We keep hearing the same thing from small warehouses and mail-order packers: boxes of every size come down one line in any order, and two people stand there taping them shut. I'd like us to build an automatic random case sealer. Each filled box arrives with its top flaps open and its bottom flaps folded but not taped. The machine sizes itself to the box, closes the top, and tapes the top and bottom seams with nobody setting anything. Boxes are 230 to 550 mm long, 160 to 450 mm wide, 170 to 450 mm high and 2 to 25 kg. They should go through the taping at 18 m/min or better.

It stands between the customer's conveyors, which sit anywhere from 660 to 800 mm high, have 25 mm of adjustment in their own feet, and bring tunnel guards for our two ends. The gap in the line is 2.5 m long and 1.6 m wide, with 2.3 m of headroom. Keep it under 600 kg so it can be rolled in. On site there's 230 V three-phase, air at 6 bar and a lot of cardboard dust. Tape is the usual 48 mm on 76 mm cores, in rolls up to 350 mm across. People work along both sides and will lean on it. They need to see in and reach in for jams and tape, but moving parts and blades must be out of their reach while it runs, and opening it must stop it. If the air fails, nothing heavy may drop.

Think 200 a year, mid-priced: solid, not fancy. We have the usual machine builder's shop, with turning, milling, routing, sawing, laser, punching, bending, welding and coating. Outside we can get castings, mouldings, extrusions, gears, springs, plating and all the catalogue parts.

The designer's answer:

**What a mixed line asks for**

Every box is a new size, so three things have to adjust themselves: the grip across the width, the head over the height, and the timing along the length. The heaviest box is 245 N; I use 290 N. The lightest, at 2 kg, turns out to decide how boxes are driven.

Belts under the box would be simplest. But the bottom tape head fills the middle of the bed, leaving a narrow strip each side under a 160 mm box, and the grip is only the box's weight. With friction of 0.5, a 2 kg box gives 2 × 9.81 × 0.5 = 10 N. I estimate that each tape head pushes back with about 20 N. So I grip the sides with two rough-top belts 75 mm wide, running 26 to 101 mm above the bed, below the top of the lowest box.

**Closing the belts around a tape head**

The belt drives must move in equally. Cross slides are the obvious way, but the exit-end support of each drive falls at the middle of the bottom tape head, and a slide there would cut through it. Instead each drive rides on two parallel arms 300 mm long, whose posts stand clear of the head. Swinging 19° either way moves each belt 2 × 300 × sin 19° = 195 mm, so the gap runs from 139 to 529 mm. A crossed link makes the two sides mirror each other, and tie links on short levers carry the arms through dead centre.

One 50 mm cylinder closes them. It pulls 990 N at 6 bar on a 120 mm lever, so at mid-travel the belts press with 990 × 120 / 300 / 2 = about 200 N a side. A regulator turns that down, set once for the weakest boxes because nobody may set it for each; whether the belts then still move 25 kg is to be tested.

Each belt has a 130 W, 1,380 rpm motor, geared down 3 × 3 × 2 = 18 times by two timing belts and a chain. On a 92 mm pulley that is 1,380 / 18 × π × 0.092 = 22 m/min. The motor stands upright and is 130 mm across, while the belt face is only 50 mm from the drive's centreline. On the centreline the motor would stick 15 mm into the box's path, so I set it 25 mm outward.

**Spacing and squaring the boxes**

Six 50 mm steel rollers carry boxes in. The inner three turn at 138 rpm and the outer three at 92, which pulls a gap between boxes, and a gate rises 48 mm above the bed into it. With 290 N at mid-length, the 2 mm roller tube sees 41 N·m / 3,480 mm³ = 12 MPa.

Two centring rails on one linear guide, joined by a rocker, close from 517 to 136 mm. A fork then stops the box. From fork to gate is 710 mm, enough for the 550 mm box. From the last driven roller to the start of the belts is 201 to 217 mm as the arms swing, so a 230 mm box just reaches the belts before the roller lets it go.

**The head**

I consider a single mast at one side, which leaves the other side open. I put the head at about 650 N, to be weighed. Hung 430 mm from one mast it makes 280 N·m, or about 750 N sideways on guides 375 mm apart when raised. Two masts with a crossbar avoid most of that. They are 100 × 60 × 3 mm tubes sliding in acetal inside 120 × 80 × 4 mm columns. Two 40 mm cylinders lift 2 × 1,257 × 0.6 = 1,508 N. The lift and rear-arm cylinders have rod brakes.

The head comes down until the box lifts a paddle, whose switch sets the brakes. Paddle and ski hold the front flap, a swinging rear arm with its own folder kicks the rear flap in, and two bent stainless bars plough the side flaps shut as the belts restart. Acetal rollers press the closed flaps.

**Two tape heads in one length**

The tape heads are alike, one inverted. Each plate is 498 mm long. End to end they would need that spacing; I overlap them at 180 mm. The other 318 mm would make the machine 2,566 mm long, too much for the gap. The box pushes the applying arm back, and a link retracts the buffing arm. Retracted, the rollers stand 95 mm apart, so the shortest box holds both. A sprung toothed knife cuts the tape behind the box, and a sprung guard covers the teeth between boxes.

**Frame, doors and making**

At 200 a year no mould or die pays. The chassis is 4 mm S235 sheet, laser cut and bent, with sawn box tube, welded and powder coated. Bends keep an inside radius above the sheet thickness. Moving links are laser cut, reamed and zinc plated. Pins, hubs and pulleys are turned from bar. Mast guides and belt slides are acetal, pivot sleeves bronze, and the drive and infeed plates aluminium. The chains run in closed polyethylene cases because of the dust.

Hinged doors would swing into the cabinets, which hang in front, so the doors slide, two a side. The front ones are 8 mm clear polycarbonate and the rear ones 3 mm aluminium, all with 6 mm slots. Motors, cylinders, valves, bearings, belts, chains, guides, castors and controls are bought.

Assembly goes upward. Weld and coat the chassis and fit its legs, then the swing arms. Lower in the centre section with the bottom tape head and fork. Add decks, side drives, infeed and centring rails. Lower the upper head into the columns, then fit guard, doors and cabinets.

**Check against the brief**

- Width 160 to 450 mm: met; belts 139 to 529, rails 136 to 517.
- Height 170 to 450 mm: met; the head works from 149 to 589 mm above the bed.
- Length 230 to 550 mm: the 710 mm spacing takes the longest box. If that box is narrow, though, the rear arm reaches its short rear flap only after the belts restart, so that is to be tested. The shortest box reaches only 13 mm into the belts before it leaves the last roller, so that hand-over is to be tested.
- 2 to 25 kg: the infeed rollers are strong enough at 290 N, with 12 MPa where S235 yields at 235; sag of the 4 mm decks under the heaviest boxes and grip on the lightest and heaviest are to be tested.
- 18 m/min: met at 22 in the taping. The outer infeed rollers run at 14.5, so boxes per hour are to be tested.
- Conveyors at 660 to 800 mm: met; the bed sets at 657 to 817 in 40 mm steps, never more than 20 mm off, and the conveyors' feet take up 25.
- Space: the machine fits, at 2,248 mm long, 1,446 wide, and 2,052 high with the bed and head fully up. Bridging the gap is missed: rollers and rails carry boxes over only 2,001 mm of the 2.5 m, and short boxes would tip into the 250 mm or so left at each end. Each end needs a section of driven rollers reaching to the conveyor, as plain ones would strand the shortest box; its drive has to be worked out.
- Under 600 kg: 513 kg as drawn; open until the machine is weighed with its changes. Rolling it in is met: of its six 200 kg castors, three alone would carry 600 kg.
- Tape: met; the top holder takes 394 mm rolls, the bottom 354, for the 350 asked.
- 230 V and 6 bar: met; four 130 W motors, and the lift above.
- Dust: to be tested.
- Leaning: the guard posts are strong enough, as 300 N at the top of one 50 × 2.5 mm post gives 44 MPa, again against 235. The slotted doors bow far more, and whether they stay in their tracks is to be tested. Even without slots, 300 N at mid-height would bow the clear sheet about 56 mm and draw its edge nearly 8 mm out of a 9 mm hold, so every door needs a stiffening frame, thin enough for the doors to pass each other, the cabinets and the column tops.
- Seeing and reaching in: each door slides 921 mm clear, so reaching the boxes and the top tape is met on both sides except behind the electrical cabinet, though the top roll comes off its drum only toward the front. The bottom roll hangs below the bed and is changed from underneath, past the stretchers; how easily is to be tested. Seeing is met at the front and only partly at the rear, through the door slots; the rear doors must be clear polycarbonate too. The electrical cabinet covers the lower 377 mm of the front opening beside the fork, which puts the narrowest box about 710 mm behind the cabinet's face; it must be moved or made shallower.
- Opening stops it: met for all four doors; their switches and two emergency stops drop the motors and main air. Whether the belts run down before a hand gets to them has to be timed; if not, the motors need brakes.
- Moving parts and blades out of reach: missed. The doors do their job, as a 6 mm slot calls for 10 mm of distance and the nearest moving parts, the masts, run 40 mm behind. But the bed is open underneath, where the linkages and the bottom tape roll are, and so is a 100 mm gap beside it. The guard has no roof above 1,752 mm either. All three need closing, with a switched cover at the bottom roll.
- Nothing drops: rod brakes fitted; holding to be tested.
- Mid-priced: not costed.

Two more weak spots. I estimate that the applying roller gives way at only 3.6 N at first, rising to 21 N; a stiffer spring would press the tape harder but load light boxes more, so the spring must be settled by taping trials before release. How cleanly the paddle folds the front flap of a small box also needs testing.

I have yet to put the changes called for above into the model that follows, and I won't release it without them. Together they have 87 kg to spare, so I'll weigh the machine again.

design.py (build123d, millimetres) builds the pieces and their assembly, and ends with product, the parts list, where each made piece names the folder of its shop programs. Part 1 of 4:

FILE: design.py
"""Automatic random case sealer with two taping heads. Cartons travel toward -x."""

from math import acos, asin, atan2, cos, degrees, dist, radians, sin, sqrt

from build123d import *


SIDES = (-1, 1)  # front, rear
UP, DOWN, FRONT, BACK, RIGHT, LEFT = Rot(), Rot(180, 0, 0), Rot(90, 0, 0), Rot(-90, 0, 0), Rot(0, 90, 0), Rot(0, -90, 0)
OUT, TURN = {-1: FRONT, 1: BACK}, {-1: Rot(), 1: Rot(0, 0, 180)}
STANDING = (Align.CENTER, Align.CENTER, Align.MIN)
PITCH = {4: 0.7, 5: 0.8, 6: 1, 8: 1.25, 10: 1.5, 12: 1.75}
CLEAR = {4: 4.5, 5: 5.5, 6: 6.6, 8: 9}
SHEET, PLATE, PLAY, TIGHT = 4, 8, 0.2, 0.04
BEARING_SEAT, BONDED_SEAT = 23.99, 24.03  # for a 6901 bearing, pressed in or set in retaining compound
CLINCH_HOLE, RIVET_HOLE = {5: 6.4, 6: 8.7}, {5: 7, 6: 9}  # for clinch nuts and rivet nuts
KEY, KEY_L, KEY_DEPTH, RING_L, SPROCKET_W, CHAIN_W = 4, 10, 2.5, 4.5, 12, 13.5  # DIN 6885 key, and 06B chain
KEY_Z, CLIP_Z = RING_L + SPROCKET_W / 2, RING_L + SPROCKET_W + 0.1  # from the face of the bearing
KEYED_END = [(12.01, CLIP_Z), (9, 1.15), (12.01, 2)]  # groove for DIN 6799 9
CARTON = 290  # newtons


def polar(r, angle, centre=(0, 0)):
    return centre[0] + r * cos(radians(angle)), centre[1] + r * sin(radians(angle))


def heading(a, b):
    return degrees(atan2(b[1] - a[1], b[0] - a[0]))


def at(x=0, y=0, z=0, way=UP):
    return Pos(x, y, z) * way


def turn(point, angle):
    return Pos(*point) * Rot(0, 0, angle)


# Chassis and legs
BED_Z, FRAME_TOP, FRAME_BOTTOM, FRAME_Y = 657, 637, 501, 390
EXIT_X, BULKHEAD_X, ENTRY_X, TOP_FLANGE, BOTTOM_FLANGE = -1005, 500, 1070, 45, 64
WEB_Y, FLOOR_Z, DECK_Z = FRAME_Y - SHEET, FRAME_BOTTOM + SHEET, FRAME_TOP + SHEET
LEG, LEG_XS, LEG_Z, CASTOR_H, FOOT_T = 70, (-950, 447, 1000), 142, 133, 12
LEG_Y, LEG_SCREW_Z, LEG_STEP = FRAME_Y - LEG / 2, 200, 40
STRETCHER, STRETCHER_ZS, BRACE_Z = 40, (162, 280), 205
OUTRIGGER, OUTRIGGER_Z, OUTRIGGER_BOLTS = 150, 580, (-40, 40)
OUTRIGGERS = [(-950, -1), (-560, -1), (-230, -1), (470, -1), (-950, 1), (470, 1)]
DECK_SCREWS = [(-900, 360), (-250, 360), (400, 360), (EXIT_X + 28, 140), (BULKHEAD_X - 28, 140)]
TRACK_X, TRACK_Y, TRACK_L, TRACK_SCREWS = -140, 90, 1250, (-550, 0, 550)
EYE_XS, EYE_Y = {-1: (440, -100), 1: (130, -800)}, 61
BLOCK_XS, BLOCK_SCREW_Y, CHASSIS_STUD = (EXIT_X + 28, BULKHEAD_X - 28), 25, (-140, 560)
INSIDE = 44  # half the room between the centre rails, and between the head sides

# Side drives and their parallel arms, drawn open
SWING_XS, SWING_Y, SWING_R, SWING, SWING_Z, SWING_T = (-235, 380), 217, 300, 19, 604, 10
CROSS_TOP, HUB_TOP, CRANK_R, PUSH_R, TIE_R = FLOOR_Z + 50, 616, 80, 120, 70
CRANK_ANGLE = degrees(asin(CRANK_R / SWING_Y))
CRANK_PINS = [polar(CRANK_R, CRANK_ANGLE + 90 + s * (90 - SWING), (SWING_XS[1], s * SWING_Y)) for s in SIDES]
WIDTH_ANCHOR, WIDTH_Z = (70, -340), 573
WIDTH_PINS = [polar(PUSH_R, a - 90, (SWING_XS[1], -SWING_Y)) for a in (SWING, -SWING)]
DRIVE_Y, PIN_XS = polar(SWING_R, SWING)[1] + SWING_Y, [x - polar(SWING_R, SWING)[0] for x in SWING_XS]
DRIVE_Z, DRIVE_GAP, PULLEY_D, PULLEY_H, BELT_W, BELT_T = 721, 80, 92, 76, 75, 4
DRIVE_FACE = DRIVE_GAP / 2 + PLATE
PULLEY_X, MOTOR_X, IDLER_X, POST_X = -944.6, -790.4, 395, 295
MOTOR_OUT = 25  # the motors stand outward, clear of the carton
JACK_X, LAY_X, TIE_X = -851.4, -670.7, -725  # centres for stock belts and chain
CASE_T, CASE_SCREWS = 20, [(-870, -37), (-870, 37), (-818, 0)]
SMALL_D, LARGE_D, PINION_D, WHEEL_D = 24.6, 75.6, 28.8, 65  # T5 with 16 and 48 teeth; 06B with 12 and 24
UPPER_Z, LOWER_Z, JACK_Z = 32, -28, 5
SLIDE_XS, SLIDE_WAIST, SLIDE_Y, SLIDE_SCREWS = (-905, -885, -620, 300), (-16, 22), 35.8, (-895, -590, -160, 270)
DRIVE_SCREWS = [(x, s * SLIDE_Y) for x in SLIDE_SCREWS for s in SIDES]
MOTOR_BOLTS = [polar(75 / 2, 45 + 90 * k) for k in range(4)]  # IEC 63 B14

# Infeed and gate; the rear half is the front half turned round
INFEED_X, INFEED_Y, ROLLER_D, ROLLER_L, ROLLER_PITCH = 796, 280, 50, 540, 80
ROLLER_Z, ROLLER_XS = BED_Z - ROLLER_D / 2, [(k - 2.5) * ROLLER_PITCH for k in range(6)]
OUTPUT, INFEED_MOUNTS, BEARING_Y = (-76, 550), [(-205, 530), (205, 530)], INFEED_Y + PLATE - 1
INFEED_WHEELS, SPROCKET_OUT = [(ROLLER_XS[0], ROLLER_Z), OUTPUT, (ROLLER_XS[2], ROLLER_Z)], PLATE - 1 + KEY_Z
INFEED_CASE_T, INFEED_CASE_SCREWS = 25, [(-155, 566), (-30, 579)]
GEARBOX_BOLTS = [polar(65 / 2, 45 + 90 * k) for k in range(4)]  # worm gearbox, size 30
BEAM_Z, BEAM_SCREWS, GATE_Z, GATE_X, GATE_LIFT = 514, (-22, 22), 545, 18, 50
GATE_BOLTS, GATE_BODY = [(GATE_X + 13 * a, 13 * b) for a in SIDES for b in SIDES], 39 + GATE_LIFT  # ISO 21287, bore 25
COVER_X, COVER_L, COVER_SCREWS, COVER_SCREW_Z, COVER_EYE = 822, 496, (-200, 200), 608, (160, 688)

# Centring rails, drawn open
GUIDE_Z, GUIDE_H, GUIDE_SCREWS = 606, 30, (-210, -90, 90, 210)
BLOCK_BOLTS = [(18 * a, 16 * b) for a in SIDES for b in SIDES]  # profile guide, size 20
ROCKER_Z, ROCKER_R, ROCKER_LINK, ROCKER_ANGLES, PIN_OUT = 516, 122, 205, (22, 114), 34
RAIL_PINS = [polar(ROCKER_R, a)[0] + sqrt(ROCKER_LINK**2 - polar(ROCKER_R, a)[1] ** 2) for a in ROCKER_ANGLES]
RAIL_Y, RAIL_TRAVEL, RAIL_ANCHOR, RAIL_PUSH_Z = RAIL_PINS[0] - PIN_OUT, RAIL_PINS[0] - RAIL_PINS[1], 215, 550
FOOT_X, POST, POST_ZS, RAIL_XS, RAIL_ARM_L = BULKHEAD_X + GUIDE_H, 25, (584, 773), (454, 790, 861), 100

# Fork, drawn upright
FORK, FORK_ANCHOR, FORK_H, FORK_LEVER, FORK_SWING = (100, 615), (310, 590), 190, (35, 225), 90
FORK_PINS = [polar(FORK_LEVER[0], FORK_LEVER[1] + a, FORK) for a in (0, FORK_SWING)]
EYE_W, RODS = 14, {20: 8, 25: 10, 32: 12, 50: 20}  # rod for each bore; all cylinders are drawn with one size of eye
RIB_Y = EYE_W / 2 + PLAY + PLATE / 2

# Columns and upper head
COLUMN_X, COLUMN_Y, COLUMN_ZS, MAST_ZS = -425, FRAME_Y + 40, (180, 997), (600, 1517)
GUIDE_BOLTS = [(45 * a, 49 * b) for a in SIDES for b in SIDES]
LIFT_X, LIFT_Z, LIFT_RANGE, SHOE_SCREWS = -330, 470, (-392, 48), [(-25, 0), (25, 0)]
LIFT_BOLTS = [(19 * a, 19 * b) for a in SIDES for b in SIDES]  # ISO 15552, bore 40
HEAD_Z, CROSSBAR_Z, BEAM_BOTTOM, PRESS_X, PRESS_D = 1198, MAST_ZS[1] - 60, 1370, -400, 50
PLOUGH, PLOUGH_BAR, PLOUGH_Y, PLOUGH_D, NOSE_IN = (-323, 1247), 45, 20, 16, 20
PLOUGH_LEGS, PLOUGH_BEND, PLOUGH_R, PLOUGH_DIP, PLOUGH_RISE = (145, 405), 47, 60, 8, 18.5
PLOUGH_ROOTS = [at(0, s * PLOUGH_Y, -6, Rot(0, PLOUGH_DIP, 0)) * Pos(-26, 0) * Rot(90 - s * (90 - PLOUGH_RISE), 0, 0) for s in SIDES]
PLOUGH_TIP = turn(polar(PLOUGH_LEGS[1], PLOUGH_BEND, polar(PLOUGH_R, PLOUGH_BEND - 90, (PLOUGH_LEGS[0], PLOUGH_R))), PLOUGH_BEND) * RIGHT
ARM, ARM_ANCHOR, ARM_LEVER, ARM_SWING, ARM_INSIDE = (354, 1549), (18, 1424), (84, -42), 73, 32
ARM_PINS = [polar(ARM_LEVER[0], ARM_LEVER[1] - a, ARM) for a in (0, ARM_SWING)]
ARM_CORNER, ARM_BACK, ARM_SLOPE, BEAM_SLOPE = (147, 97), 257, -29, 11
FLAP_LEVER, FLAP_FACE = (35, 42), 20  # paddle and flap folder share rib and blade
FOLDER, FOLDER_ANCHOR, FOLDER_REST, FOLDER_SWING = (318, -76), (107, 41), -21, 92
FOLDER_PINS = [polar(FLAP_LEVER[0], FLAP_LEVER[1] + FOLDER_REST + a, FOLDER) for a in (0, FOLDER_SWING)]
PADDLE, PADDLE_ANCHOR, PADDLE_SWING = (133, 1221), (-55, 1345), 46
PADDLE_PINS = [polar(FLAP_LEVER[0], FLAP_LEVER[1] + a, PADDLE) for a in (PADDLE_SWING, 0)]

# Taping heads: x along the carton, y away from it, z across
TAPER_XS, TAPER_IN, TAPER_MOUNTS = (-700, -520), INSIDE - SHEET, [(-120, 60), (200, 70)]
APPLY, BUFF, TAPE_ARM, TAPE_LEVER, TAPE_SWING, TAPE_ARM_Z = (150, 45), (-190, 45), 125, 35, 78, 27.5
APPLY_LEVER, BUFF_LEVER, SPRING_LEVER = 141, -117, 39
LINK_PINS = [polar(TAPE_LEVER, APPLY_LEVER, APPLY), polar(TAPE_LEVER, BUFF_LEVER, BUFF)]
KNIFE, KNIFE_R, KNIFE_TAIL, KNIFE_SWING, KNIFE_IN, KNIFE_SCREWS = (200, 14), 216, 32, 10, 31, [(-18, 5), (18, 5)]
KNIFE_W, KNIFE_T, KNIFE_TEETH, KNIFE_TIP, KNIFE_BEVEL, KNIFE_HEEL = 60, 1.5, 10, -11, 4, 45
BUMPER_R, BUMPER_D, BUMPER_PIN, BUMPER_GIVE = 60, 28, 8, 4  # the knife arm lands on rubber, and has so many degrees to sink in
BUMPER = polar((BUMPER_D + BUMPER_PIN) / 2, 90, polar(BUMPER_R, KNIFE_SWING, KNIFE))
FINGER, FINGER_SWING, FINGER_STOP, FINGER_PIN = (-204, 0), 55, (10, 50), 5  # the finger guard on the knife arm; its stop pin when open
FINGER_T, FINGER_IN, FINGER_STRIP = 2, KNIFE_IN + SHEET + 0.3, (-20.5, 4)
COIL_R, COIL_WIRE, COIL_PITCH, COIL_TURNS, COIL_PRELOAD = 3.4, 0.8, 0.9, 14, 90  # the guard's torsion spring
COIL_LEGS = [(8, 61), (10, 66)]  # length and heading, on the knife bar and on the stop pin
COIL_ANGLE = 360 * COIL_TURNS + COIL_LEGS[0][1] - COIL_LEGS[1][1]
COIL_L = COIL_PITCH * COIL_ANGLE / 360
COIL_ROOTS = [Rot(0, 0, angle) * at(0, COIL_R, -s * COIL_L / 2, way) for (_, angle), s, way in zip(COIL_LEGS, SIDES, (LEFT, RIGHT))]
COIL_TIPS = [root * at(z=length) for root, (length, _) in zip(COIL_ROOTS, COIL_LEGS)]
MAIN_HOOKS = [polar(TAPE_LEVER, SPRING_LEVER, BUFF), (0, 100)]
KNIFE_HOOKS = [polar(KNIFE_TAIL, KNIFE_SWING, KNIFE), (232, 115)]
TAPE_GUIDES, TAPER_TIES = [(60, 165), (115, 115), (170, 122)], [APPLY, BUFF, (-84, 245)]
TAPER_STUDS = [KNIFE, MAIN_HOOKS[1], KNIFE_HOOKS[1], BUMPER, *TAPE_GUIDES]
BRACKET, BRACKET_L, BRACKET_BOLT, BRACKET_ANGLES = (0, 192), 260, 26, (81, 43.5)
STOP_D, STUD_D, MAIN_SPRING, KNIFE_SPRING = 6, 10, (17, 2.2, 50, 136), (16, 2.5, 20, 75)  # springs: outside, wire, coils, free length
TAPE_W, CORE_D, ROLL_DS, GRIP_Z = 48, 76.2, (394, 354), 35

# Guard and doors
GUARD, GUARD_X, GUARD_Y, GUARD_ZS, GUARD_WALL = 50, 1087, 515, (680, 1727), 2.5
OPENING_X, OPENING_H, DOOR_Z = GUARD_X - GUARD / 2, GUARD_ZS[1] - GUARD_ZS[0] - GUARD, sum(GUARD_ZS) / 2
DOOR_W, DOOR_Y, DOOR_TRACK_H, DOOR_TRACK_SCREWS = 1090, 11, 15, (200, 800)
DOOR_TS = (8, 3)  # front doors of polycarbonate, rear doors of aluminium
DOOR_H, DOOR_SLOT, DOOR_PITCH, DOOR_GRID, DOOR_FIELDS = OPENING_H - 10, (6, 36), (16, 45), (17, 20), (175, 525, 875)
HANDLE_X, HANDLE_Z, HANDLE_L, BEACON_X = 955, -45, 120, 1070
DOOR_SLOTS = [(x, z) for field in DOOR_FIELDS for i in range(DOOR_GRID[0]) for j in range(DOOR_GRID[1])
              for x, z in [(field + (i - (DOOR_GRID[0] - 1) / 2) * DOOR_PITCH[0], (j - (DOOR_GRID[1] - 1) / 2) * DOOR_PITCH[1])]
              if x < HANDLE_X - 40 or abs(z - HANDLE_Z) > HANDLE_L * 0.75]

# Cabinets: width, depth, height, flat of the top, drop of the sloping panel, lip
CABINET_T, CABINET_Y = 2, -FRAME_Y - OUTRIGGER
ELECTRIC, ELECTRIC_AT = (876, 250, 615, 110, 59, 85), (125, 467)
PNEUMATIC, PNEUMATIC_AT = (464, 170, 300, 45, 55, 30), (-756, 476)
BUTTON_XS, SELECTOR_X, STOP_X, DISCONNECT = (-350, -250, -150), -42, 359, (-337, 368)
DIN_Z, DIN_STUDS, GLANDS, AIR_GLAND = 450, (-280, 400), [(20, -260), (50, -200), (50, -130)], (50, 0)  # thread and x
GAUGE_XS, THROTTLE_XS, AIR_LOCK, AIR_INLET = (-150, -50, 50, 150), (-120, 0, 120), (-158, 135), (-85, 46)
VALVE_SCREWS, EARTH_STUD, DOOR_STUD = [(-110, 135), (110, 135)], (-290, 110), (380, 213)
TRAY_Y, TRAY_Z, CROSSING_X, CROSSING_Z = 500, 520, -100, 480  # where the cables run
LOOP_Z, ARCH_Y, ARCH_H = 420, 470, 90  # the head's hoses hang in a loop, and the belt motors' cables stand in an arch


def desk(size):
    """The middle of a cabinet's sloping panel."""
    _, depth, height, flat, drop, _ = size
    return at(0, -(depth + flat) / 2, height - drop / 2, Rot(degrees(atan2(drop, depth - flat)), 0, 0)) * Pos(0, 0, CABINET_T / 2)


def door_screws(size):
    width, _, height, _, drop, lip = size
    return [(45 - width / 2, z) for z in (lip - 12, height - drop - lip + 12)]


def cabinet_bolts(size, origin):
    return [(x - origin[0], OUTRIGGER_Z + z - origin[1]) for x, s in OUTRIGGERS for z in OUTRIGGER_BOLTS if s < 0 and abs(x - origin[0]) < size[0] / 2]


# ---- Features and stock shapes

def holes(d, *points):
    with Locations(*points):
        Circle(d / 2, mode=Mode.SUBTRACT)


def drill(d, depth, *places):
    with Locations(*[place * DOWN for place in places]):
        Cylinder(d / 2, depth, align=STANDING, mode=Mode.SUBTRACT)


def tap(d, depth, *places):
    drill(d, depth, *places)
    drill(round(d - PITCH[d], 1), depth + 3 * PITCH[d], *places)


def block(size, *centre, mode=Mode.ADD):
    with Locations(centre):
        Box(*size, mode=mode)


def outline(r, *points):
    with BuildSketch() as shape:
        Polygon(*points, align=None)
        fillet(shape.vertices(), r)
    return shape.sketch


def wrap(*circles, grow=0):
    """The outline of a band round circles (x, y, r), listed anticlockwise."""
    pairs = list(zip(circles, circles[1:] + circles[:1]))
    angles = [heading(a, b) - degrees(acos((a[2] - b[2]) / dist(a[:2], b[:2]))) for a, b in pairs]
    with BuildSketch() as shape:
        with BuildLine():
            for (a, b), angle, following in zip(pairs, angles, angles[1:] + angles[:1]):
                Line(polar(a[2] + grow, angle, a), polar(b[2] + grow, angle, b))
                CenterArc(b[:2], b[2] + grow, angle, (following - angle) % 360)
        make_face()
    return shape.sketch


def folded(t, width, plane, *points, r=None):
    """Sheet bent along a middle line, to an inside radius of 1.25 t."""
    with BuildPart() as part:
        with BuildSketch(plane):
            with BuildLine():
                FilletPolyline(*points, radius=(r or 1.25 * t) + t / 2)
            trace(line_width=t)
        extrude(amount=width / 2, both=True)
    return part.part


def tube(w, h, wall, length, plane=Plane.XY):
    with BuildPart() as part:
        with BuildSketch(plane):
            RectangleRounded(w, h, 2 * wall)
            RectangleRounded(w - 2 * wall, h - 2 * wall, wall, mode=Mode.SUBTRACT)
        extrude(amount=length / 2, both=True)
    return part.part


def turned(*steps, bore=0, z=0, edge=0.5):
    """Steps of (diameter, length) up the z axis, chamfered at both ends."""
    with BuildPart() as part:
        with BuildSketch(Plane.XZ):
            for d, length in steps:
                with Locations((bore / 2, z)):
                    Rectangle((d - bore) / 2, length, align=Align.MIN)
                z += length
        revolve(axis=Axis.Z)
        if edge:
            rims = part.edges().filter_by(GeomType.CIRCLE).group_by(Axis.Z)
            chamfer([end.sort_by(SortBy.RADIUS)[-1] for end in (rims[0], rims[-1])], edge)
    return part.part


def plate(length, width, t, *drilled, r=2):
    """A rectangular plate; drilled holds (diameter, points)."""
    with BuildPart() as part:
        with BuildSketch():
            RectangleRounded(length, width, r) if r else Rectangle(length, width)
            for d, points in drilled:
                holes(d, *points)
        extrude(amount=t / 2, both=True)
    return part.part


def bar_link(length, r, t, first, second):
    with BuildPart() as part:
        with BuildSketch():
            add(wrap((0, 0, r), (length, 0, r)))
            holes(first, (0, 0))
            holes(second, (length, 0))
        extrude(amount=t / 2, both=True)
    return part.part


def boss(length, d=25):
    with BuildPart() as part:
        add(turned((d, length)))
        tap(8, min(16, length - 10), at(z=length))
    return part.part


def tie(m, *steps):
    """A round bar, tapped at both ends."""
    length = sum(step[1] for step in steps)
    with BuildPart() as part:
        add(turned(*steps, z=-length / 2))
        tap(m, 3 * m + 2, at(z=length / 2), at(z=-length / 2, way=DOWN))
    return part.part


def countersink(m, *places):
    with Locations(*places):
        CounterSinkHole(CLEAR[m] / 2, round(1.125 * m, 2), PLATE, 90)


def keyed_shaft(*steps):
    """A shaft that ends in a keyway and a clip groove; z = 0 at the outer face of its last bearing."""
    with BuildPart() as part:
        add(turned(*steps, *KEYED_END, z=-sum(length for _, length in steps)))
        add(make_key(), mode=Mode.SUBTRACT)
    return part.part


def spacer(d, bore, length):
    return turned((d, length), bore=bore, z=-length / 2, edge=0.3)


def eye_spacer(inside):
    return spacer(16, 10.2, inside - EYE_W / 2 - PLAY)


def sleeve(inside):  # knurled outside
    return spacer(16 + TIGHT, 10, 2 * (inside - PLAY))


# ---- Chassis

def make_bed_side(s):
    y, top, bottom = s * (FRAME_Y - SHEET / 2), FRAME_TOP - SHEET / 2, FRAME_BOTTOM + SHEET / 2
    with BuildPart() as part:
        add(folded(SHEET, ENTRY_X - EXIT_X, Plane.YZ.offset((ENTRY_X + EXIT_X) / 2),
                   (s * (FRAME_Y - TOP_FLANGE), top), (y, top), (y, bottom), (s * (FRAME_Y - BOTTOM_FLANGE), bottom)))
        drill(RIVET_HOLE[6], SHEET, *[at(x, s * y, FRAME_TOP) for x, y in DECK_SCREWS[:3]])
        drill(RIVET_HOLE[6], SHEET, *[at(COVER_X + x, s * FRAME_Y, COVER_SCREW_Z, OUT[s]) for x in COVER_SCREWS])
        if s < 0:
            drill(5, SHEET, at(CHASSIS_STUD[0], -FRAME_Y, CHASSIS_STUD[1], FRONT))
    return part.part


def make_bed_end(bulkhead=False):
    top, low = FRAME_TOP - SHEET / 2, FRAME_BOTTOM - 11
    with BuildPart() as part:
        add(folded(SHEET, 2 * WEB_Y, Plane.XZ, (SHEET / 2, low), (SHEET / 2, top), (TOP_FLANGE, top)))
        for s in SIDES:
            block((100, 2 * TOP_FLANGE + 2, 26), 0, s * FRAME_Y, FRAME_TOP, mode=Mode.SUBTRACT)
            block((100, 2 * BOTTOM_FLANGE + 2, 44), 0, s * FRAME_Y, low, mode=Mode.SUBTRACT)
        drill(RIVET_HOLE[6], SHEET, *[at(BLOCK_XS[0] - EXIT_X, s * y, FRAME_TOP) for s in SIDES for y in (BLOCK_SCREW_Y, DECK_SCREWS[-1][1])])
        if bulkhead:
            drill(RIVET_HOLE[5], SHEET, *[at(0, y, GUIDE_Z, LEFT) for y in GUIDE_SCREWS])
            drill(8, SHEET, at(0, -RAIL_ANCHOR, RAIL_PUSH_Z, LEFT))
    return part.part


def make_cross_tube():
    with BuildPart() as part:
        add(tube(60, CROSS_TOP - FLOOR_Z, 4, 2 * FRAME_Y - 20, Plane.XZ))
        drill(18, 60, *[at(0, s * SWING_Y, 30) for s in SIDES])
    return part.part

def make_leg():
    length = FRAME_BOTTOM - LEG_Z
    with BuildPart() as part:
        add(Pos(0, 0, LEG_Z + length / 2) * tube(LEG, LEG, 4, length))
        drill(CLEAR[8], 4, *[at(0, LEG / 2, LEG_SCREW_Z + k * LEG_STEP, BACK) for k in range(2)])
    return part.part


def make_inner_leg():
    length = 330
    with BuildPart() as part:
        add(Pos(0, 0, CASTOR_H + FOOT_T + length / 2) * tube(60, 60, 8, length))
        drill(8, 8, *[at(0, 30, LEG_SCREW_Z + k * LEG_STEP, BACK) for k in range(6)])  # 160 of bed height
    return part.part


def make_brace():
    length = (FRAME_BOTTOM - BRACE_Z) * sqrt(2)
    with BuildPart() as part:
        add(tube(40, 60, 2, length + 80, Plane.YZ))
        for s in SIDES:
            split(bisect_by=Plane((s * length / 2, 0, 0), z_dir=(-s, 0, -1)))
    return part.part


def make_outrigger():
    with BuildPart() as part:
        add(tube(OUTRIGGER, OUTRIGGER, 4, 60, Plane.YZ))
        drill(CLEAR[8], 4, *[at(0, -OUTRIGGER / 2, z, FRONT) for z in OUTRIGGER_BOLTS])
        drill(CLEAR[6], 4, at(0, FRAME_Y + OUTRIGGER / 2 - GUARD_Y, OUTRIGGER / 2))
    return part.part


def make_deck():
    with BuildPart() as part:
        with BuildSketch():
            add(outline(3, (EXIT_X, 76), (BULKHEAD_X, 76), (BULKHEAD_X, FRAME_Y), (EXIT_X, FRAME_Y)))
            for x in SWING_XS:
                SlotArc(Edge.make_circle(SWING_R, Plane((x, SWING_Y, 0)), 180 - SWING, 180 + SWING), 26, mode=Mode.SUBTRACT)
            holes(CLEAR[6], *DECK_SCREWS)
            holes(RIVET_HOLE[5], *[(TRACK_X + x, TRACK_Y) for x in TRACK_SCREWS])
        extrude(amount=SHEET / 2, both=True)
    return part.part


def make_centre_rail(s):
    y, top, a, b = s * (INSIDE + SHEET / 2), BED_Z - SHEET / 2, EXIT_X + TOP_FLANGE + 2, BULKHEAD_X - TOP_FLANGE - 2
    with BuildPart() as part:
        add(folded(SHEET, BULKHEAD_X - EXIT_X, Plane.YZ.offset((BULKHEAD_X + EXIT_X) / 2), (y, CROSS_TOP), (y, top), (s * 71, top)))
        with BuildSketch(Plane.XZ):
            Polygon((EXIT_X, CROSS_TOP), (a, CROSS_TOP), (a, FRAME_TOP), (EXIT_X, FRAME_TOP), align=None)
            Polygon((330, CROSS_TOP), (BULKHEAD_X, CROSS_TOP), (BULKHEAD_X, FRAME_TOP), (b, FRAME_TOP), (b, SWING_Z + 6), (330, SWING_Z + 6), align=None)
            holes_at = [(10, FORK), (10, FORK_ANCHOR), *[(CLEAR[6], (TAPER_XS[1] + u, BED_Z - w)) for u, w in TAPER_MOUNTS]]
            for d, point in holes_at:
                with Locations(point):
                    Circle(d / 2)
        extrude(amount=100, both=True, mode=Mode.SUBTRACT)
        drill(12, SHEET, *[at(x, s * EYE_Y, BED_Z) for x in EYE_XS[s]])
    return part.part


def make_fork():
    with BuildPart() as part:
        with BuildSketch():
            add(outline(4, (-40, 5), (40, 5), (40, FORK_H), (26, FORK_H), (26, 45), (-26, 45), (-26, FORK_H), (-40, FORK_H)))
        extrude(amount=PLATE)
    return part.part


def make_fork_rib():
    with BuildPart() as part:
        with BuildSketch():
            add(outline(3, (-16, 38), (-16, 0), (-41, -22), (-22, -41), (17, -9), (17, 9), (-6, 38)))
            holes(16, (0, 0))
            holes(8, polar(*FORK_LEVER))
        extrude(amount=PLATE / 2, both=True)
    return part.part


def make_stretcher():
    return tube(STRETCHER, STRETCHER, 2, LEG_XS[1] - LEG_XS[0] - LEG, Plane.YZ)


def make_leg_tie():
    return tube(STRETCHER, STRETCHER, 2, 2 * LEG_Y - LEG, Plane.XZ)


def make_column():
    return tube(120, 80, 4, COLUMN_ZS[1] - COLUMN_ZS[0])


def make_column_foot():
    return tube(80, 40, 3, 185, Plane.YZ)


def make_column_flange():
    return column_collar(6, (112, 72), 4, 6)


def make_cylinder_shelf():
    return plate(70, 64, PLATE, (CLEAR[6], LIFT_BOLTS))


def make_anchor_lug():
    reach = WEB_Y + WIDTH_ANCHOR[1]
    with BuildPart() as part:
        with BuildSketch():
            add(outline(3, (-70, 0), (14, 0), (14, reach + 14), (-14, reach + 14)))
            holes(8, (0, reach))
        extrude(amount=-PLATE)
    return part.part


def make_rocker_boss():
    return boss(GUIDE_H + 2 * PLATE + PLAY, 36)


def make_infeed_boss():
    return boss(WEB_Y - INFEED_Y - PLATE)


def make_foot_plate():
    return plate(60, 60, FOOT_T, (12, [(0, 0)]), r=8)


def make_rail_block():
    return plate(36, 2 * INSIDE, PLATE, (CLEAR[6], [(0, s * BLOCK_SCREW_Y) for s in SIDES]))


# ---- Width linkage and side drives

def make_swing_arm(s=0):
    """Plain arm, or with s the front or rear crank. The tie link on its short lever takes the parallel arms through dead centre."""
    tip, crank, lever = (-SWING_R, 0), polar(CRANK_R, CRANK_ANGLE + 90 + 90 * s), (0, (s or 1) * TIE_R)
    with BuildPart() as part:
        with BuildSketch():
            add(wrap((*tip, 20), (0, 0, 36)))
            add(wrap((*((0, -PUSH_R) if s < 0 else lever), 14), (0, 0, 30)))
            if s:
                add(wrap((*crank, 14), (0, 0, 30)))
                holes(8, crank)
            holes(8, lever)
            holes(36.2, (0, 0))
            holes(16, tip)
        extrude(amount=SWING_T / 2, both=True)
    return part.part


def make_swing_post():
    return turned((17.92, HUB_TOP + PLAY - FLOOR_Z), (12, 1.35), (17.92, 4))  # groove for DIN 6799 12


def make_swing_hub():
    return turned((36, HUB_TOP - CROSS_TOP - 4), bore=24)


def make_swing_bush():
    return turned((36, 4), (24 + TIGHT, HUB_TOP - CROSS_TOP - 4), bore=18)


def make_swing_pin():
    return turned((15.8, SWING_T), (24, DRIVE_Z - DRIVE_FACE - SWING_Z - SWING_T), (15.9, 2 * DRIVE_FACE + PLAY), (12, 1.35), (15.9, 4))


def make_drive_plate(s=0):
    """Bottom plate, or with s the front or rear top plate."""
    r, motor = PULLEY_D / 2 + 1, Pos(MOTOR_X, s * MOTOR_OUT)
    with BuildPart() as part:
        with BuildSketch():
            add(wrap((PULLEY_X, 0, r), (IDLER_X, 0, r)))
            holes(BONDED_SEAT, *[(x, 0) for x in (PULLEY_X, JACK_X, LAY_X)])
            holes(16, (PIN_XS[1], 0))
            holes(10, (POST_X, 0))
            for x, length, width in ((PIN_XS[0], 3, 16.2), (IDLER_X, 20, CLEAR[6])):
                with Locations((x, 0)):
                    SlotCenterToCenter(length, width, mode=Mode.SUBTRACT)
            if s:
                with Locations(motor):
                    Circle(50)
                holes(60.2, motor)
            else:
                holes(5, *CASE_SCREWS)
        extrude(amount=PLATE / 2, both=True)
        countersink(6, *[Pos(*p) * (UP if s else DOWN) * at(z=PLATE / 2) for p in [(TIE_X, 0), *DRIVE_SCREWS]])
        if s:
            countersink(5, *[motor * at(*p, -PLATE / 2, DOWN) for p in MOTOR_BOLTS])
    return part.part


def make_belt_slide():
    """Backs the side belt; its waist passes between the timing belts."""
    (a, b, c, d), (low, high), h = SLIDE_XS, SLIDE_WAIST, DRIVE_GAP / 2
    with BuildPart() as part:
        with BuildSketch():
            add(outline(5, (a, -h), (b, -h), (b, low), (c, low), (c, -h), (d, -h), (d, h), (c, h), (c, high), (b, high), (b, h), (a, h)))
        extrude(amount=10, both=True)
        tap(6, 20, *[at(x, s * h, 0, OUT[s]) for x in SLIDE_SCREWS for s in SIDES])
    return part.part


def make_lay_shaft():  # knurled under the pulleys
    return turned((12.01, 7), (15 + TIGHT, DRIVE_GAP + 2), (12.01, 7), z=-DRIVE_FACE)


def make_sprocket_shaft():  # knurled under the pulley
    return keyed_shaft((12.01, 7), (15 + TIGHT, DRIVE_GAP + 2), (12.01, 6))


def make_distance_ring():
    return spacer(15.5, 12.2, RING_L)


def make_belt_pulley():
    return turned((PULLEY_D - 12, PULLEY_H), bore=15, z=-PULLEY_H / 2, edge=1)


def make_idler():
    with BuildPart() as part:
        add(turned((PULLEY_D, PULLEY_H), bore=20, z=-PULLEY_H / 2, edge=1))
        drill(BEARING_SEAT, 6, *[way * at(z=PULLEY_H / 2) for way in (UP, DOWN)])
    return part.part


def make_idler_axle():
    journal = (12.01, (DRIVE_GAP - PULLEY_H) / 2 + 6)
    return tie(6, journal, (15, PULLEY_H - 12), journal)


def make_tension_post():
    with BuildPart() as part:
        add(turned((10 + TIGHT, PLATE - 1), (18, 11), z=1 - PLATE))
        drill(5, 20, at(10, 0, JACK_Z, RIGHT))
    return part.part


def chain_case(t, rim, screws, *window):
    with BuildPart() as part:
        with BuildSketch():
            add(wrap(*rim))
            if window:
                add(wrap(*window), mode=Mode.SUBTRACT)
            holes(CLEAR[5], *screws)
        extrude(amount=t)
    return part.part


def make_drive_case(lid=False):  # shuts the chain in
    rim = [(x, 0, PULLEY_D / 2 + 1) for x in (PULLEY_X, JACK_X)]
    return chain_case(2, rim, CASE_SCREWS) if lid else chain_case(CASE_T, rim, CASE_SCREWS, (PULLEY_X, 0, WHEEL_D / 2 + 10), (JACK_X, 0, PINION_D / 2 + 10))


def make_crank_boss():
    return boss(SWING_Z - WIDTH_Z - EYE_W / 2 - PLAY)


def make_cross_link():
    return bar_link(dist(*CRANK_PINS), 12, PLATE, 10, 10)


def make_drive_tie():
    return tie(6, (16, DRIVE_GAP))


def make_tie_link():
    return bar_link(SWING_XS[1] - SWING_XS[0], 12, PLATE, 10, 10)


def make_pulley_lagging():
    return ring(PULLEY_D, PULLEY_D - 14, PULLEY_H)  # stretched onto the pulley


def make_tension_plate():
    return plate(110, 40, 6, (CLEAR[6], [(20, 0)]), r=5)


# ---- Infeed and centring rails

def make_infeed_plate():
    with BuildPart() as part:
        with BuildSketch():
            add(outline(4, (-226, 500), (226, 500), (226, BED_Z - 2), (-226, BED_Z - 2)))
            with Locations((0, BED_Z)):
                Rectangle(3.6, 2 * (BED_Z - GATE_Z - 30), mode=Mode.SUBTRACT)
            holes(BONDED_SEAT, *[(x, ROLLER_Z) for x in ROLLER_XS])
            holes(20, OUTPUT)
            holes(5, *INFEED_CASE_SCREWS)
            holes(CLEAR[6], *[(x, BEAM_Z) for x in BEAM_SCREWS])
            holes(CLEAR[8], *INFEED_MOUNTS)
        extrude(amount=PLATE / 2, both=True)
        countersink(6, *[Pos(*OUTPUT) * Pos(*p, PLATE / 2) for p in GEARBOX_BOLTS])
    return part.part


def make_roller():
    return turned((ROLLER_D, ROLLER_L), bore=ROLLER_D - 4, z=-ROLLER_L / 2, edge=0)


def make_roller_end(driven=False):
    steps = (ROLLER_D - 4.2, 10), (15, BEARING_Y - 6 - ROLLER_L / 2), (12.01, 6)
    return keyed_shaft(*steps) if driven else turned(*steps, (12.01, 1), z=ROLLER_L / 2 - 10 - BEARING_Y)


def make_gate_beam():
    with BuildPart() as part:
        Box(75, 2 * INFEED_Y, 12)
        drill(14, 12, at(GATE_X, 0, 6))
        drill(CLEAR[5], 12, *[at(x, y, 6) for x, y in GATE_BOLTS])
        tap(6, 16, *[at(x, s * INFEED_Y, 0, OUT[s]) for x in BEAM_SCREWS for s in SIDES])
    return part.part


def make_gate():  # rises between the rollers and holds the next carton back
    with BuildPart() as part:
        add(folded(3, 2 * INFEED_Y - 4, Plane.XZ, (0, BED_Z - 2), (0, GATE_Z + 1.5), (GATE_X + 12, GATE_Z + 1.5)))
        block((3, 2 * (INFEED_Y + PLATE), 28), 0, 0, GATE_Z + 45)
        drill(CLEAR[6], 3, at(GATE_X, 0, GATE_Z + 3))
    return part.part


def make_infeed_cover():
    inner, outer, top = -INFEED_Y - PLATE - 4, -FRAME_Y - 1.5, BED_Z + 6.5
    with BuildPart() as part:
        add(folded(3, COVER_L, Plane.YZ, (outer, COVER_SCREW_Z - 12), (outer, top), (inner, top), (inner, COVER_EYE[1] + 17)))
        drill(CLEAR[6], 3, *[at(x, outer - 1.5, COVER_SCREW_Z, FRONT) for x in COVER_SCREWS])
        drill(12, 3, at(COVER_EYE[0], inner - 1.5, COVER_EYE[1], FRONT))
    return part.part


def make_infeed_case(lid=False):
    """Shuts the chain in; its top wall keeps the chain down on the middle sprocket."""
    (a, b, c), (d, e), r = INFEED_WHEELS, INFEED_CASE_SCREWS, PINION_D / 2 + 9
    rim = [(*a, r + 5), (*d, 8), (*b, r + 5), (*e, 8), (*c, r + 5)]
    return chain_case(2, rim, (d, e)) if lid else chain_case(INFEED_CASE_T, rim, (d, e), *[(*p, r) for p in INFEED_WHEELS])


def make_rail_foot():
    with BuildPart() as part:
        with BuildSketch():
            add(wrap((-20, GUIDE_Z + 18, 7), (-20, GUIDE_Z - 30, 7), (PIN_OUT, ROCKER_Z, 12), (PIN_OUT, RAIL_PUSH_Z + 10, 12), (20, GUIDE_Z + 18, 7)))
            holes(CLEAR[5], *[(y, GUIDE_Z + z) for y, z in BLOCK_BOLTS])
            holes(8, (PIN_OUT, ROCKER_Z), (PIN_OUT, RAIL_PUSH_Z))
        extrude(amount=PLATE / 2, both=True)
    return part.part


def make_centring_rail():
    return folded(PLATE, 35, Plane.XY, (RAIL_XS[0], 0), (RAIL_XS[1], 0), polar(RAIL_XS[2] - RAIL_XS[1], 15, (RAIL_XS[1], 0)))


def make_rocker():
    with BuildPart() as part:
        with BuildSketch():
            add(wrap((-ROCKER_R, 0, 12), (0, 0, 18)))
            add(wrap((ROCKER_R, 0, 12), (0, 0, 18)))
            holes(10, (-ROCKER_R, 0), (0, 0), (ROCKER_R, 0))
        extrude(amount=PLATE / 2, both=True)
    return part.part


def make_rail_post():
    return tube(POST, POST, 2, POST_ZS[1] - POST_ZS[0])


def make_rail_arm():
    return tube(POST, POST, 2, RAIL_ARM_L, Plane.YZ)


def make_rail_link():
    return bar_link(ROCKER_LINK, 12, PLATE, 10, 8)


def make_eye_collar():
    return spacer(16, 10.2, (GUIDE_H - EYE_W) / 2)


# ---- Columns and upper head

def column_collar(t, window, r, bolt):
    with BuildPart() as part:
        with BuildSketch():
            RectangleRounded(130, 116, 6)
            RectangleRounded(*window, r, mode=Mode.SUBTRACT)
            holes(bolt, *GUIDE_BOLTS)
        extrude(amount=t)
    return part.part


def make_head_side():
    (x, z), top = ARM, HEAD_Z + 165
    with BuildPart() as part:
        with BuildSketch():
            add(outline(4, (-991, HEAD_Z), (-330, HEAD_Z), (-285, HEAD_Z + 27), (-285, 1290), (-345, 1320), (-345, BEAM_BOTTOM), (200, BEAM_BOTTOM),
                        (200, 1440), (x - 60, z - 40), (COLUMN_X + 50, CROSSBAR_Z - 4), (COLUMN_X + 50, CROSSBAR_Z - 20),
                        (COLUMN_X - 50, CROSSBAR_Z - 20), (COLUMN_X - 50, top), (-584, top), (-991, 1283)))
            Polygon((COLUMN_X - 50, CROSSBAR_Z - 30), (200, 1440), polar(50, -70, ARM), polar(50, 90 + BEAM_SLOPE, ARM),
                    (COLUMN_X + 50, CROSSBAR_Z), (COLUMN_X - 50, CROSSBAR_Z), align=None)
            with Locations(ARM):
                Circle(50)
            with Locations(PLOUGH):
                RectangleRounded(PLOUGH_BAR + PLAY, PLOUGH_BAR + PLAY, 4, mode=Mode.SUBTRACT)
            holes(105, (109, 1460))
            holes(10, ARM, ARM_ANCHOR)
            holes(8, (PRESS_X, HEAD_Z + PRESS_D / 2))
            holes(CLEAR[6], *[(TAPER_XS[0] + u, HEAD_Z + w) for u, w in TAPER_MOUNTS])
        extrude(amount=SHEET / 2, both=True)
    return part.part


def make_nose_side():
    with BuildPart() as part:
        with BuildSketch():
            add(outline(5, (-145, BEAM_BOTTOM), (-145, 1248), (9, 1240), (100, 1203), (160, 1203), (200, 1260), (200, BEAM_BOTTOM)))
            with Locations((24, 1322)):
                SlotOverall(90, 32, rotation=-27, mode=Mode.SUBTRACT)
            holes(10, PADDLE, PADDLE_ANCHOR)
        extrude(amount=SHEET / 2, both=True)
    return part.part


def make_nose_top():  # carries the nose, which is narrow so that the side flaps can close
    return plate(200, 2 * INSIDE, PLATE)


def make_ski():  # holds the end flaps down while the side flaps close over it
    return folded(6, 2 * NOSE_IN, Plane.XZ, (5, 1280), (5, HEAD_Z + 3), (-270, HEAD_Z + 3))


def make_plough_bar():
    with BuildPart() as part:
        add(tube(PLOUGH_BAR, PLOUGH_BAR, 2.5, 2 * INSIDE + 30, Plane.XZ))
        drill(PLOUGH_D + 0.1, PLOUGH_BAR + 15, *[root * LEFT for root in PLOUGH_ROOTS])
    return part.part


def make_side_folding_arm():
    with BuildPart() as part:
        with BuildLine():
            root = Line((0, 0), (PLOUGH_LEGS[0], 0))
            bend = JernArc(root @ 1, root % 1, PLOUGH_R, PLOUGH_BEND)
            PolarLine(bend @ 1, PLOUGH_LEGS[1], PLOUGH_BEND)
        with BuildSketch(Plane.YZ):
            Circle(PLOUGH_D / 2)
        sweep()
        tap(8, 16, PLOUGH_TIP)
    return part.part


def make_arm_side():
    pin = polar(*ARM_LEVER)
    with BuildPart() as part:
        with BuildSketch():
            add(outline(8, (-10, 0), (-10, 35), ARM_CORNER, polar(ARM_BACK, ARM_SLOPE, ARM_CORNER), (336, -98), (298, -92), (165, 12), (95, -15), (66, -52)))
            add(wrap((0, 0, 40), (*pin, 16)))
            holes(16, (0, 0))
            holes(10, pin, FOLDER, FOLDER_ANCHOR)
        extrude(amount=SHEET / 2, both=True)
    return part.part


def make_arm_guard():
    return folded(3, 2 * ARM_INSIDE - 10, Plane.XY, (15, 1.5), (42, 1.5), (243, 86), (243, 0), r=12)


def make_flap_rib():
    pin = polar(*FLAP_LEVER)
    with BuildPart() as part:
        with BuildSketch():
            add(wrap((-80, 6 - FLAP_FACE, 6), (22, 6 - FLAP_FACE, 6), (*pin, 12)))
            holes(16, (0, 0))
            holes(8, pin)
        extrude(amount=PLATE / 2, both=True)
    return part.part

def make_column_guide():
    return column_collar(12, (101, 61), 6, 8)  # its large holes let it be set to the mast


def make_mast():
    return tube(100, 60, 3, MAST_ZS[1] - MAST_ZS[0])


def make_mast_plug():
    return plate(100, 60, PLATE, (6, SHOE_SCREWS), r=6)


def make_mast_shoe():
    return plate(111, 69, 12, (CLEAR[6], SHOE_SCREWS), r=5)


def make_mast_cap():
    return plate(164, 60, PLATE, (11, [(LIFT_X - COLUMN_X - 32, 0)]), r=6)


def make_crossbar():
    return tube(100, 60, 3, 2 * COLUMN_Y - 60, Plane.XZ)


def make_beam_top():
    return plate(600, 2 * INSIDE, SHEET)


def make_compression_roller():  # on a fixed axle beside the seam
    return spacer(PRESS_D, 10.1, 30)


def make_arm_back():
    return plate(ARM_BACK - 16, 2 * ARM_INSIDE, SHEET)


def make_flap_blade():
    return plate(170, 2 * NOSE_IN - 4, 3, r=8)


def make_long_sleeve():
    return sleeve(INSIDE)


def make_paddle_sleeve():
    return sleeve(NOSE_IN)


def make_folder_sleeve():
    return sleeve(ARM_INSIDE)


def make_long_spacer():
    return eye_spacer(INSIDE)


def make_nose_spacer():
    return eye_spacer(NOSE_IN)


def make_arm_spacer():
    return eye_spacer(ARM_INSIDE)


# ---- Taping head

def make_taping_plate(s):
    with BuildPart() as part:
        with BuildSketch():
            add(outline(10, (-226, 2), (272, 2), (272, 55), (250, 80), (250, 120), (130, 160), (60, 225), (-60, 268), (-108, 268), (-132, 197), (-226, 156)))
            for centre, r, start, swing in ((BUFF, TAPE_LEVER, SPRING_LEVER, TAPE_SWING), (KNIFE, KNIFE_TAIL, 0, KNIFE_SWING + BUMPER_GIVE)):
                SlotArc(Edge.make_circle(r, Plane((*centre, 0)), start, start + swing), 6.4, mode=Mode.SUBTRACT)
            holes(8, *TAPER_STUDS)
            holes(CLINCH_HOLE[6], *TAPER_MOUNTS)
            if s < 0:
                holes(CLEAR[8], BRACKET, *[polar(BRACKET_BOLT, a, BRACKET) for a in BRACKET_ANGLES])
        extrude(amount=SHEET / 2, both=True)
        countersink(4, *[at(*p, s * SHEET / 2, UP if s > 0 else DOWN) for p in TAPER_TIES])
    return part.part


def make_stud():
    return turned((7.95, SHEET - 0.5), (9.93, 2 * TAPER_IN), (7.95, SHEET - 0.5), z=0.5 - INSIDE, edge=0.3)


def make_tape_arm(buffing):
    roller, link, spring = (0, -TAPE_ARM), polar(TAPE_LEVER, BUFF_LEVER if buffing else APPLY_LEVER), polar(TAPE_LEVER, SPRING_LEVER)
    with BuildPart() as part:
        with BuildSketch():
            add(wrap((0, 0, 16), (*roller, 12)))
            add(wrap((0, 0, 14), (*link, 8)))
            if buffing:
                add(wrap((0, 0, 14), (*spring, 8)))
                holes(STOP_D - TIGHT, spring)
            holes(16, (0, 0))
            holes(8 - TIGHT, roller)
            holes(4, link)
        extrude(amount=SHEET / 2, both=True)
    return part.part


def make_knife_arm():
    r, angle = FINGER_STOP
    with BuildPart() as part:
        with BuildSketch():
            add(wrap((FINGER[0] - 2, 2, 15), (0, 0, 13)))
            add(wrap((BUMPER_R, 0, 8), (0, 0, 12)))
            SlotArc(Edge.make_circle(r, Plane((*FINGER, 0)), angle + 1, angle + FINGER_SWING - 1), FINGER_PIN + 2 * PLAY, mode=Mode.SUBTRACT)
            holes(16, (0, 0))
            holes(STOP_D - TIGHT, (KNIFE_TAIL, 0))
            holes(BUMPER_PIN - TIGHT, (BUMPER_R, 0))
            holes(FINGER_PIN - TIGHT, FINGER)
        extrude(amount=SHEET / 2, both=True)
    return part.part


def make_finger_guard_cheek():
    """The carton swings it open and carries its heel, so that the cut comes a tape's tail behind the rear edge."""
    stop = polar(*FINGER_STOP)
    with BuildPart() as part:
        with BuildSketch():
            add(wrap((-KNIFE_R - KNIFE_HEEL - FINGER[0], -7, 6), (0, 0, 13), (*stop, 6), (FINGER_STRIP[0], 7, 6)))
            holes(FINGER_PIN + 0.1, (0, 0))
            holes(FINGER_PIN - TIGHT, stop)
        extrude(amount=FINGER_T / 2, both=True)
    return part.part


def make_finger_guard():  # lies over the teeth until a carton comes
    return plate(2 * FINGER_IN, 14, FINGER_T, r=0)


def make_finger_guard_spring():  # its coils are drawn as a plain ring
    with BuildPart() as part:
        add(ring(2 * COIL_R + COIL_WIRE, 2 * COIL_R - COIL_WIRE, COIL_L + COIL_WIRE))
        for root, (length, _) in zip(COIL_ROOTS, COIL_LEGS):
            with Locations(root):
                Cylinder(COIL_WIRE / 2, length, align=STANDING)
    return part.part


def make_bumper():
    return ring(BUMPER_D, 9, 2 * KNIFE_IN - 4)  # stretched onto its stud


def make_knife():  # toothed, with one bevel
    edge = [(KNIFE_W * (k / KNIFE_TEETH / 2 - 0.5), KNIFE_TIP + 3 * (1 - k % 2)) for k in range(2 * KNIFE_TEETH + 1)]
    with BuildPart() as part:
        with BuildSketch():
            Polygon(*edge, (KNIFE_W / 2, 12), (-KNIFE_W / 2, 12), align=None)
            holes(CLEAR[4], *KNIFE_SCREWS)
        extrude(amount=KNIFE_T)
        with BuildSketch(Plane.YZ):
            Polygon((KNIFE_TIP, 0), (KNIFE_TIP + KNIFE_BEVEL, KNIFE_T), (KNIFE_TIP, KNIFE_T), align=None)
        extrude(amount=KNIFE_W, both=True, mode=Mode.SUBTRACT)
    return part.part


def make_spring(spring, hooks):
    return turned((spring[0], dist(*hooks) - (STOP_D + STUD_D) / 2), bore=spring[0] - 2 * spring[1], edge=0)


def make_roll_bracket():
    with BuildPart() as part:
        with BuildSketch():
            add(wrap((0, 0, 20), (BRACKET_L, 0, 20)))
            holes(8, (0, 0), (BRACKET_BOLT, 0))
            holes(CLEAR[8], (BRACKET_L, 0))
        extrude(amount=PLATE)
    return part.part


def make_drum_shaft():
    with BuildPart() as part:
        add(turned((36, 3), (15.9, 55), (9.4, 3), (12, 19), edge=1))
        tap(8, 16, DOWN)
    return part.part


def make_drum():  # an O-ring 70 x 3.5 in its groove grips the core of the roll
    return turned((90, 3), (CORE_D - 0.6, GRIP_Z - 5.35), (70, 4.7), (CORE_D - 0.6, TAPE_W + 3.65 - GRIP_Z), bore=16, edge=1)


def make_tie_shaft():
    return tie(4, (9.93, 2 * TAPER_IN))


def make_guide_roller():
    return spacer(24, 10.1, 2 * (TAPER_IN - PLAY))


def make_taping_sleeve():
    return sleeve(TAPER_IN)


def make_roller_core():
    return spacer(28, 8.1, TAPE_W + 2.6)


def make_roller_tyre():
    return ring(40, 27, TAPE_W + 1)  # stretched onto the core


def make_taping_link():
    return bar_link(dist(*LINK_PINS), 8, SHEET, 6, 6)


def make_knife_bar():
    return plate(2 * KNIFE_IN, 16, 6, (4, [(x, 0) for x, _ in KNIFE_SCREWS]), r=0)


def make_brake_washer():
    return ring(36, 16.5, 2)


# ---- Guard and cabinets

def make_guard_rail():
    with BuildPart() as part:
        add(tube(GUARD, GUARD, GUARD_WALL, 2 * GUARD_X + GUARD, Plane.YZ))
        drill(RIVET_HOLE[5], GUARD_WALL, *[at(s * x, 0, GUARD / 2) for x in DOOR_TRACK_SCREWS for s in SIDES])
        drill(RIVET_HOLE[6], GUARD_WALL, *[at(x, 0, -GUARD / 2, DOWN) for x, s in OUTRIGGERS if s < 0])
    return part.part


def make_guard_post():
    with BuildPart() as part:
        add(tube(GUARD, GUARD, GUARD_WALL, OPENING_H))
        drill(12, GUARD, at(GUARD / 2, -DOOR_Y, 0, RIGHT))
    return part.part


def make_door_track(t):  # one groove for each door
    with BuildPart() as part:
        with BuildSketch(Plane.YZ):
            Rectangle(2 * DOOR_Y + t + 11, DOOR_TRACK_H, align=(Align.CENTER, Align.MIN))
            with Locations(*[(s * DOOR_Y, 4) for s in SIDES]):
                Rectangle(t + 1, DOOR_TRACK_H, align=(Align.CENTER, Align.MIN), mode=Mode.SUBTRACT)
        extrude(amount=OPENING_X - 2, both=True)
        drill(CLEAR[5], DOOR_TRACK_H, *[at(s * x, 0, DOOR_TRACK_H) for x in DOOR_TRACK_SCREWS for s in SIDES])
    return part.part


def make_door(t):
    rim = Pos(OPENING_X - DOOR_W / 2, 0) * Wire.make_rect(DOOR_W, DOOR_H)
    with BuildPart() as part:
        with BuildSketch():
            add(Face(rim, [Pos(*p) * Wire.make_rect(*DOOR_SLOT) for p in DOOR_SLOTS]), clean=False)
            holes(CLEAR[5], *[(HANDLE_X, HANDLE_Z + s * HANDLE_L / 2) for s in SIDES])
        extrude(amount=t, clean=False)
    return part.part


def cabinet_line(size):
    _, depth, height, flat, drop, lip = size
    return [(-depth, lip), (-depth, 0), (0, 0), (0, height), (-flat, height), (-depth, height - drop), (-depth, height - drop - lip)]


def make_cabinet(size, origin):
    t = CABINET_T
    with BuildPart() as part:
        add(folded(t, size[0], Plane.YZ, *cabinet_line(size)))
        drill(CLINCH_HOLE[5], t, *[at(x, -size[1] - t / 2, z, FRONT) for x, z in door_screws(size)])
        drill(CLEAR[8], t, *[at(x, t / 2, z, BACK) for x, z in cabinet_bolts(size, origin)])
        for d, x in GLANDS if size == ELECTRIC else [AIR_GLAND]:
            drill(d + 0.5, t, at(x, t / 2, TRAY_Z - origin[1], BACK))
        if size == ELECTRIC:
            drill(22.5, t, *[desk(size) * Pos(x, 0) for x in (*BUTTON_XS, SELECTOR_X, STOP_X)])
            drill(5, t, *[at(x, t / 2, z, BACK) for x, z in (*[(x, DIN_Z) for x in DIN_STUDS], EARTH_STUD)])
        else:
            drill(50.5, t, *[desk(size) * Pos(x, -12) for x in GAUGE_XS])
            drill(12.5, t, *[place * Pos(x, 0) for x in THROTTLE_XS for place in throttle_rows()])
            drill(36.5, t, *[at(x, -size[1] / 2, t / 2) for x in GAUGE_XS])
            drill(CLEAR[5], t, *[at(x, t / 2, z, BACK) for x, z in VALVE_SCREWS])
    return part.part


def throttle_rows():
    return desk(PNEUMATIC) * Pos(0, 46), at(0, -PNEUMATIC[3] / 2, PNEUMATIC[2] + CABINET_T / 2)


def make_cabinet_end(size, inlet=False):
    with BuildPart() as part:
        with BuildSketch():
            add(outline(2.5, *cabinet_line(size)[1:-1]))
            offset(amount=CABINET_T / 2)
            if inlet:
                holes(16.5, AIR_INLET)
        extrude(amount=CABINET_T / 2, both=True)
    return part.part


def make_cabinet_door(size, hole):
    width, _, height, _, drop, _ = size
    with BuildPart() as part:
        with BuildSketch():
            add(outline(4, (-width / 2, 4), (width / 2, 4), (width / 2, height - drop - 4), (-width / 2, height - drop - 4)))
            holes(CLEAR[5], *door_screws(size))
            holes(22.5, hole)
            if size == ELECTRIC:
                holes(5, DOOR_STUD)
        extrude(amount=CABINET_T)
    return part.part


def make_cabinet_strap():  # spreads the bolts' load over the back wall
    return plate(60, 130, SHEET, (CLEAR[8], [(0, z) for z in OUTRIGGER_BOLTS]), r=5)


def make_guard_tie():
    return tube(GUARD, GUARD, GUARD_WALL, 2 * GUARD_Y - GUARD, Plane.XZ)


def make_beacon_foot():
    return plate(60, 40, 12, (12, [(0, 0)]))
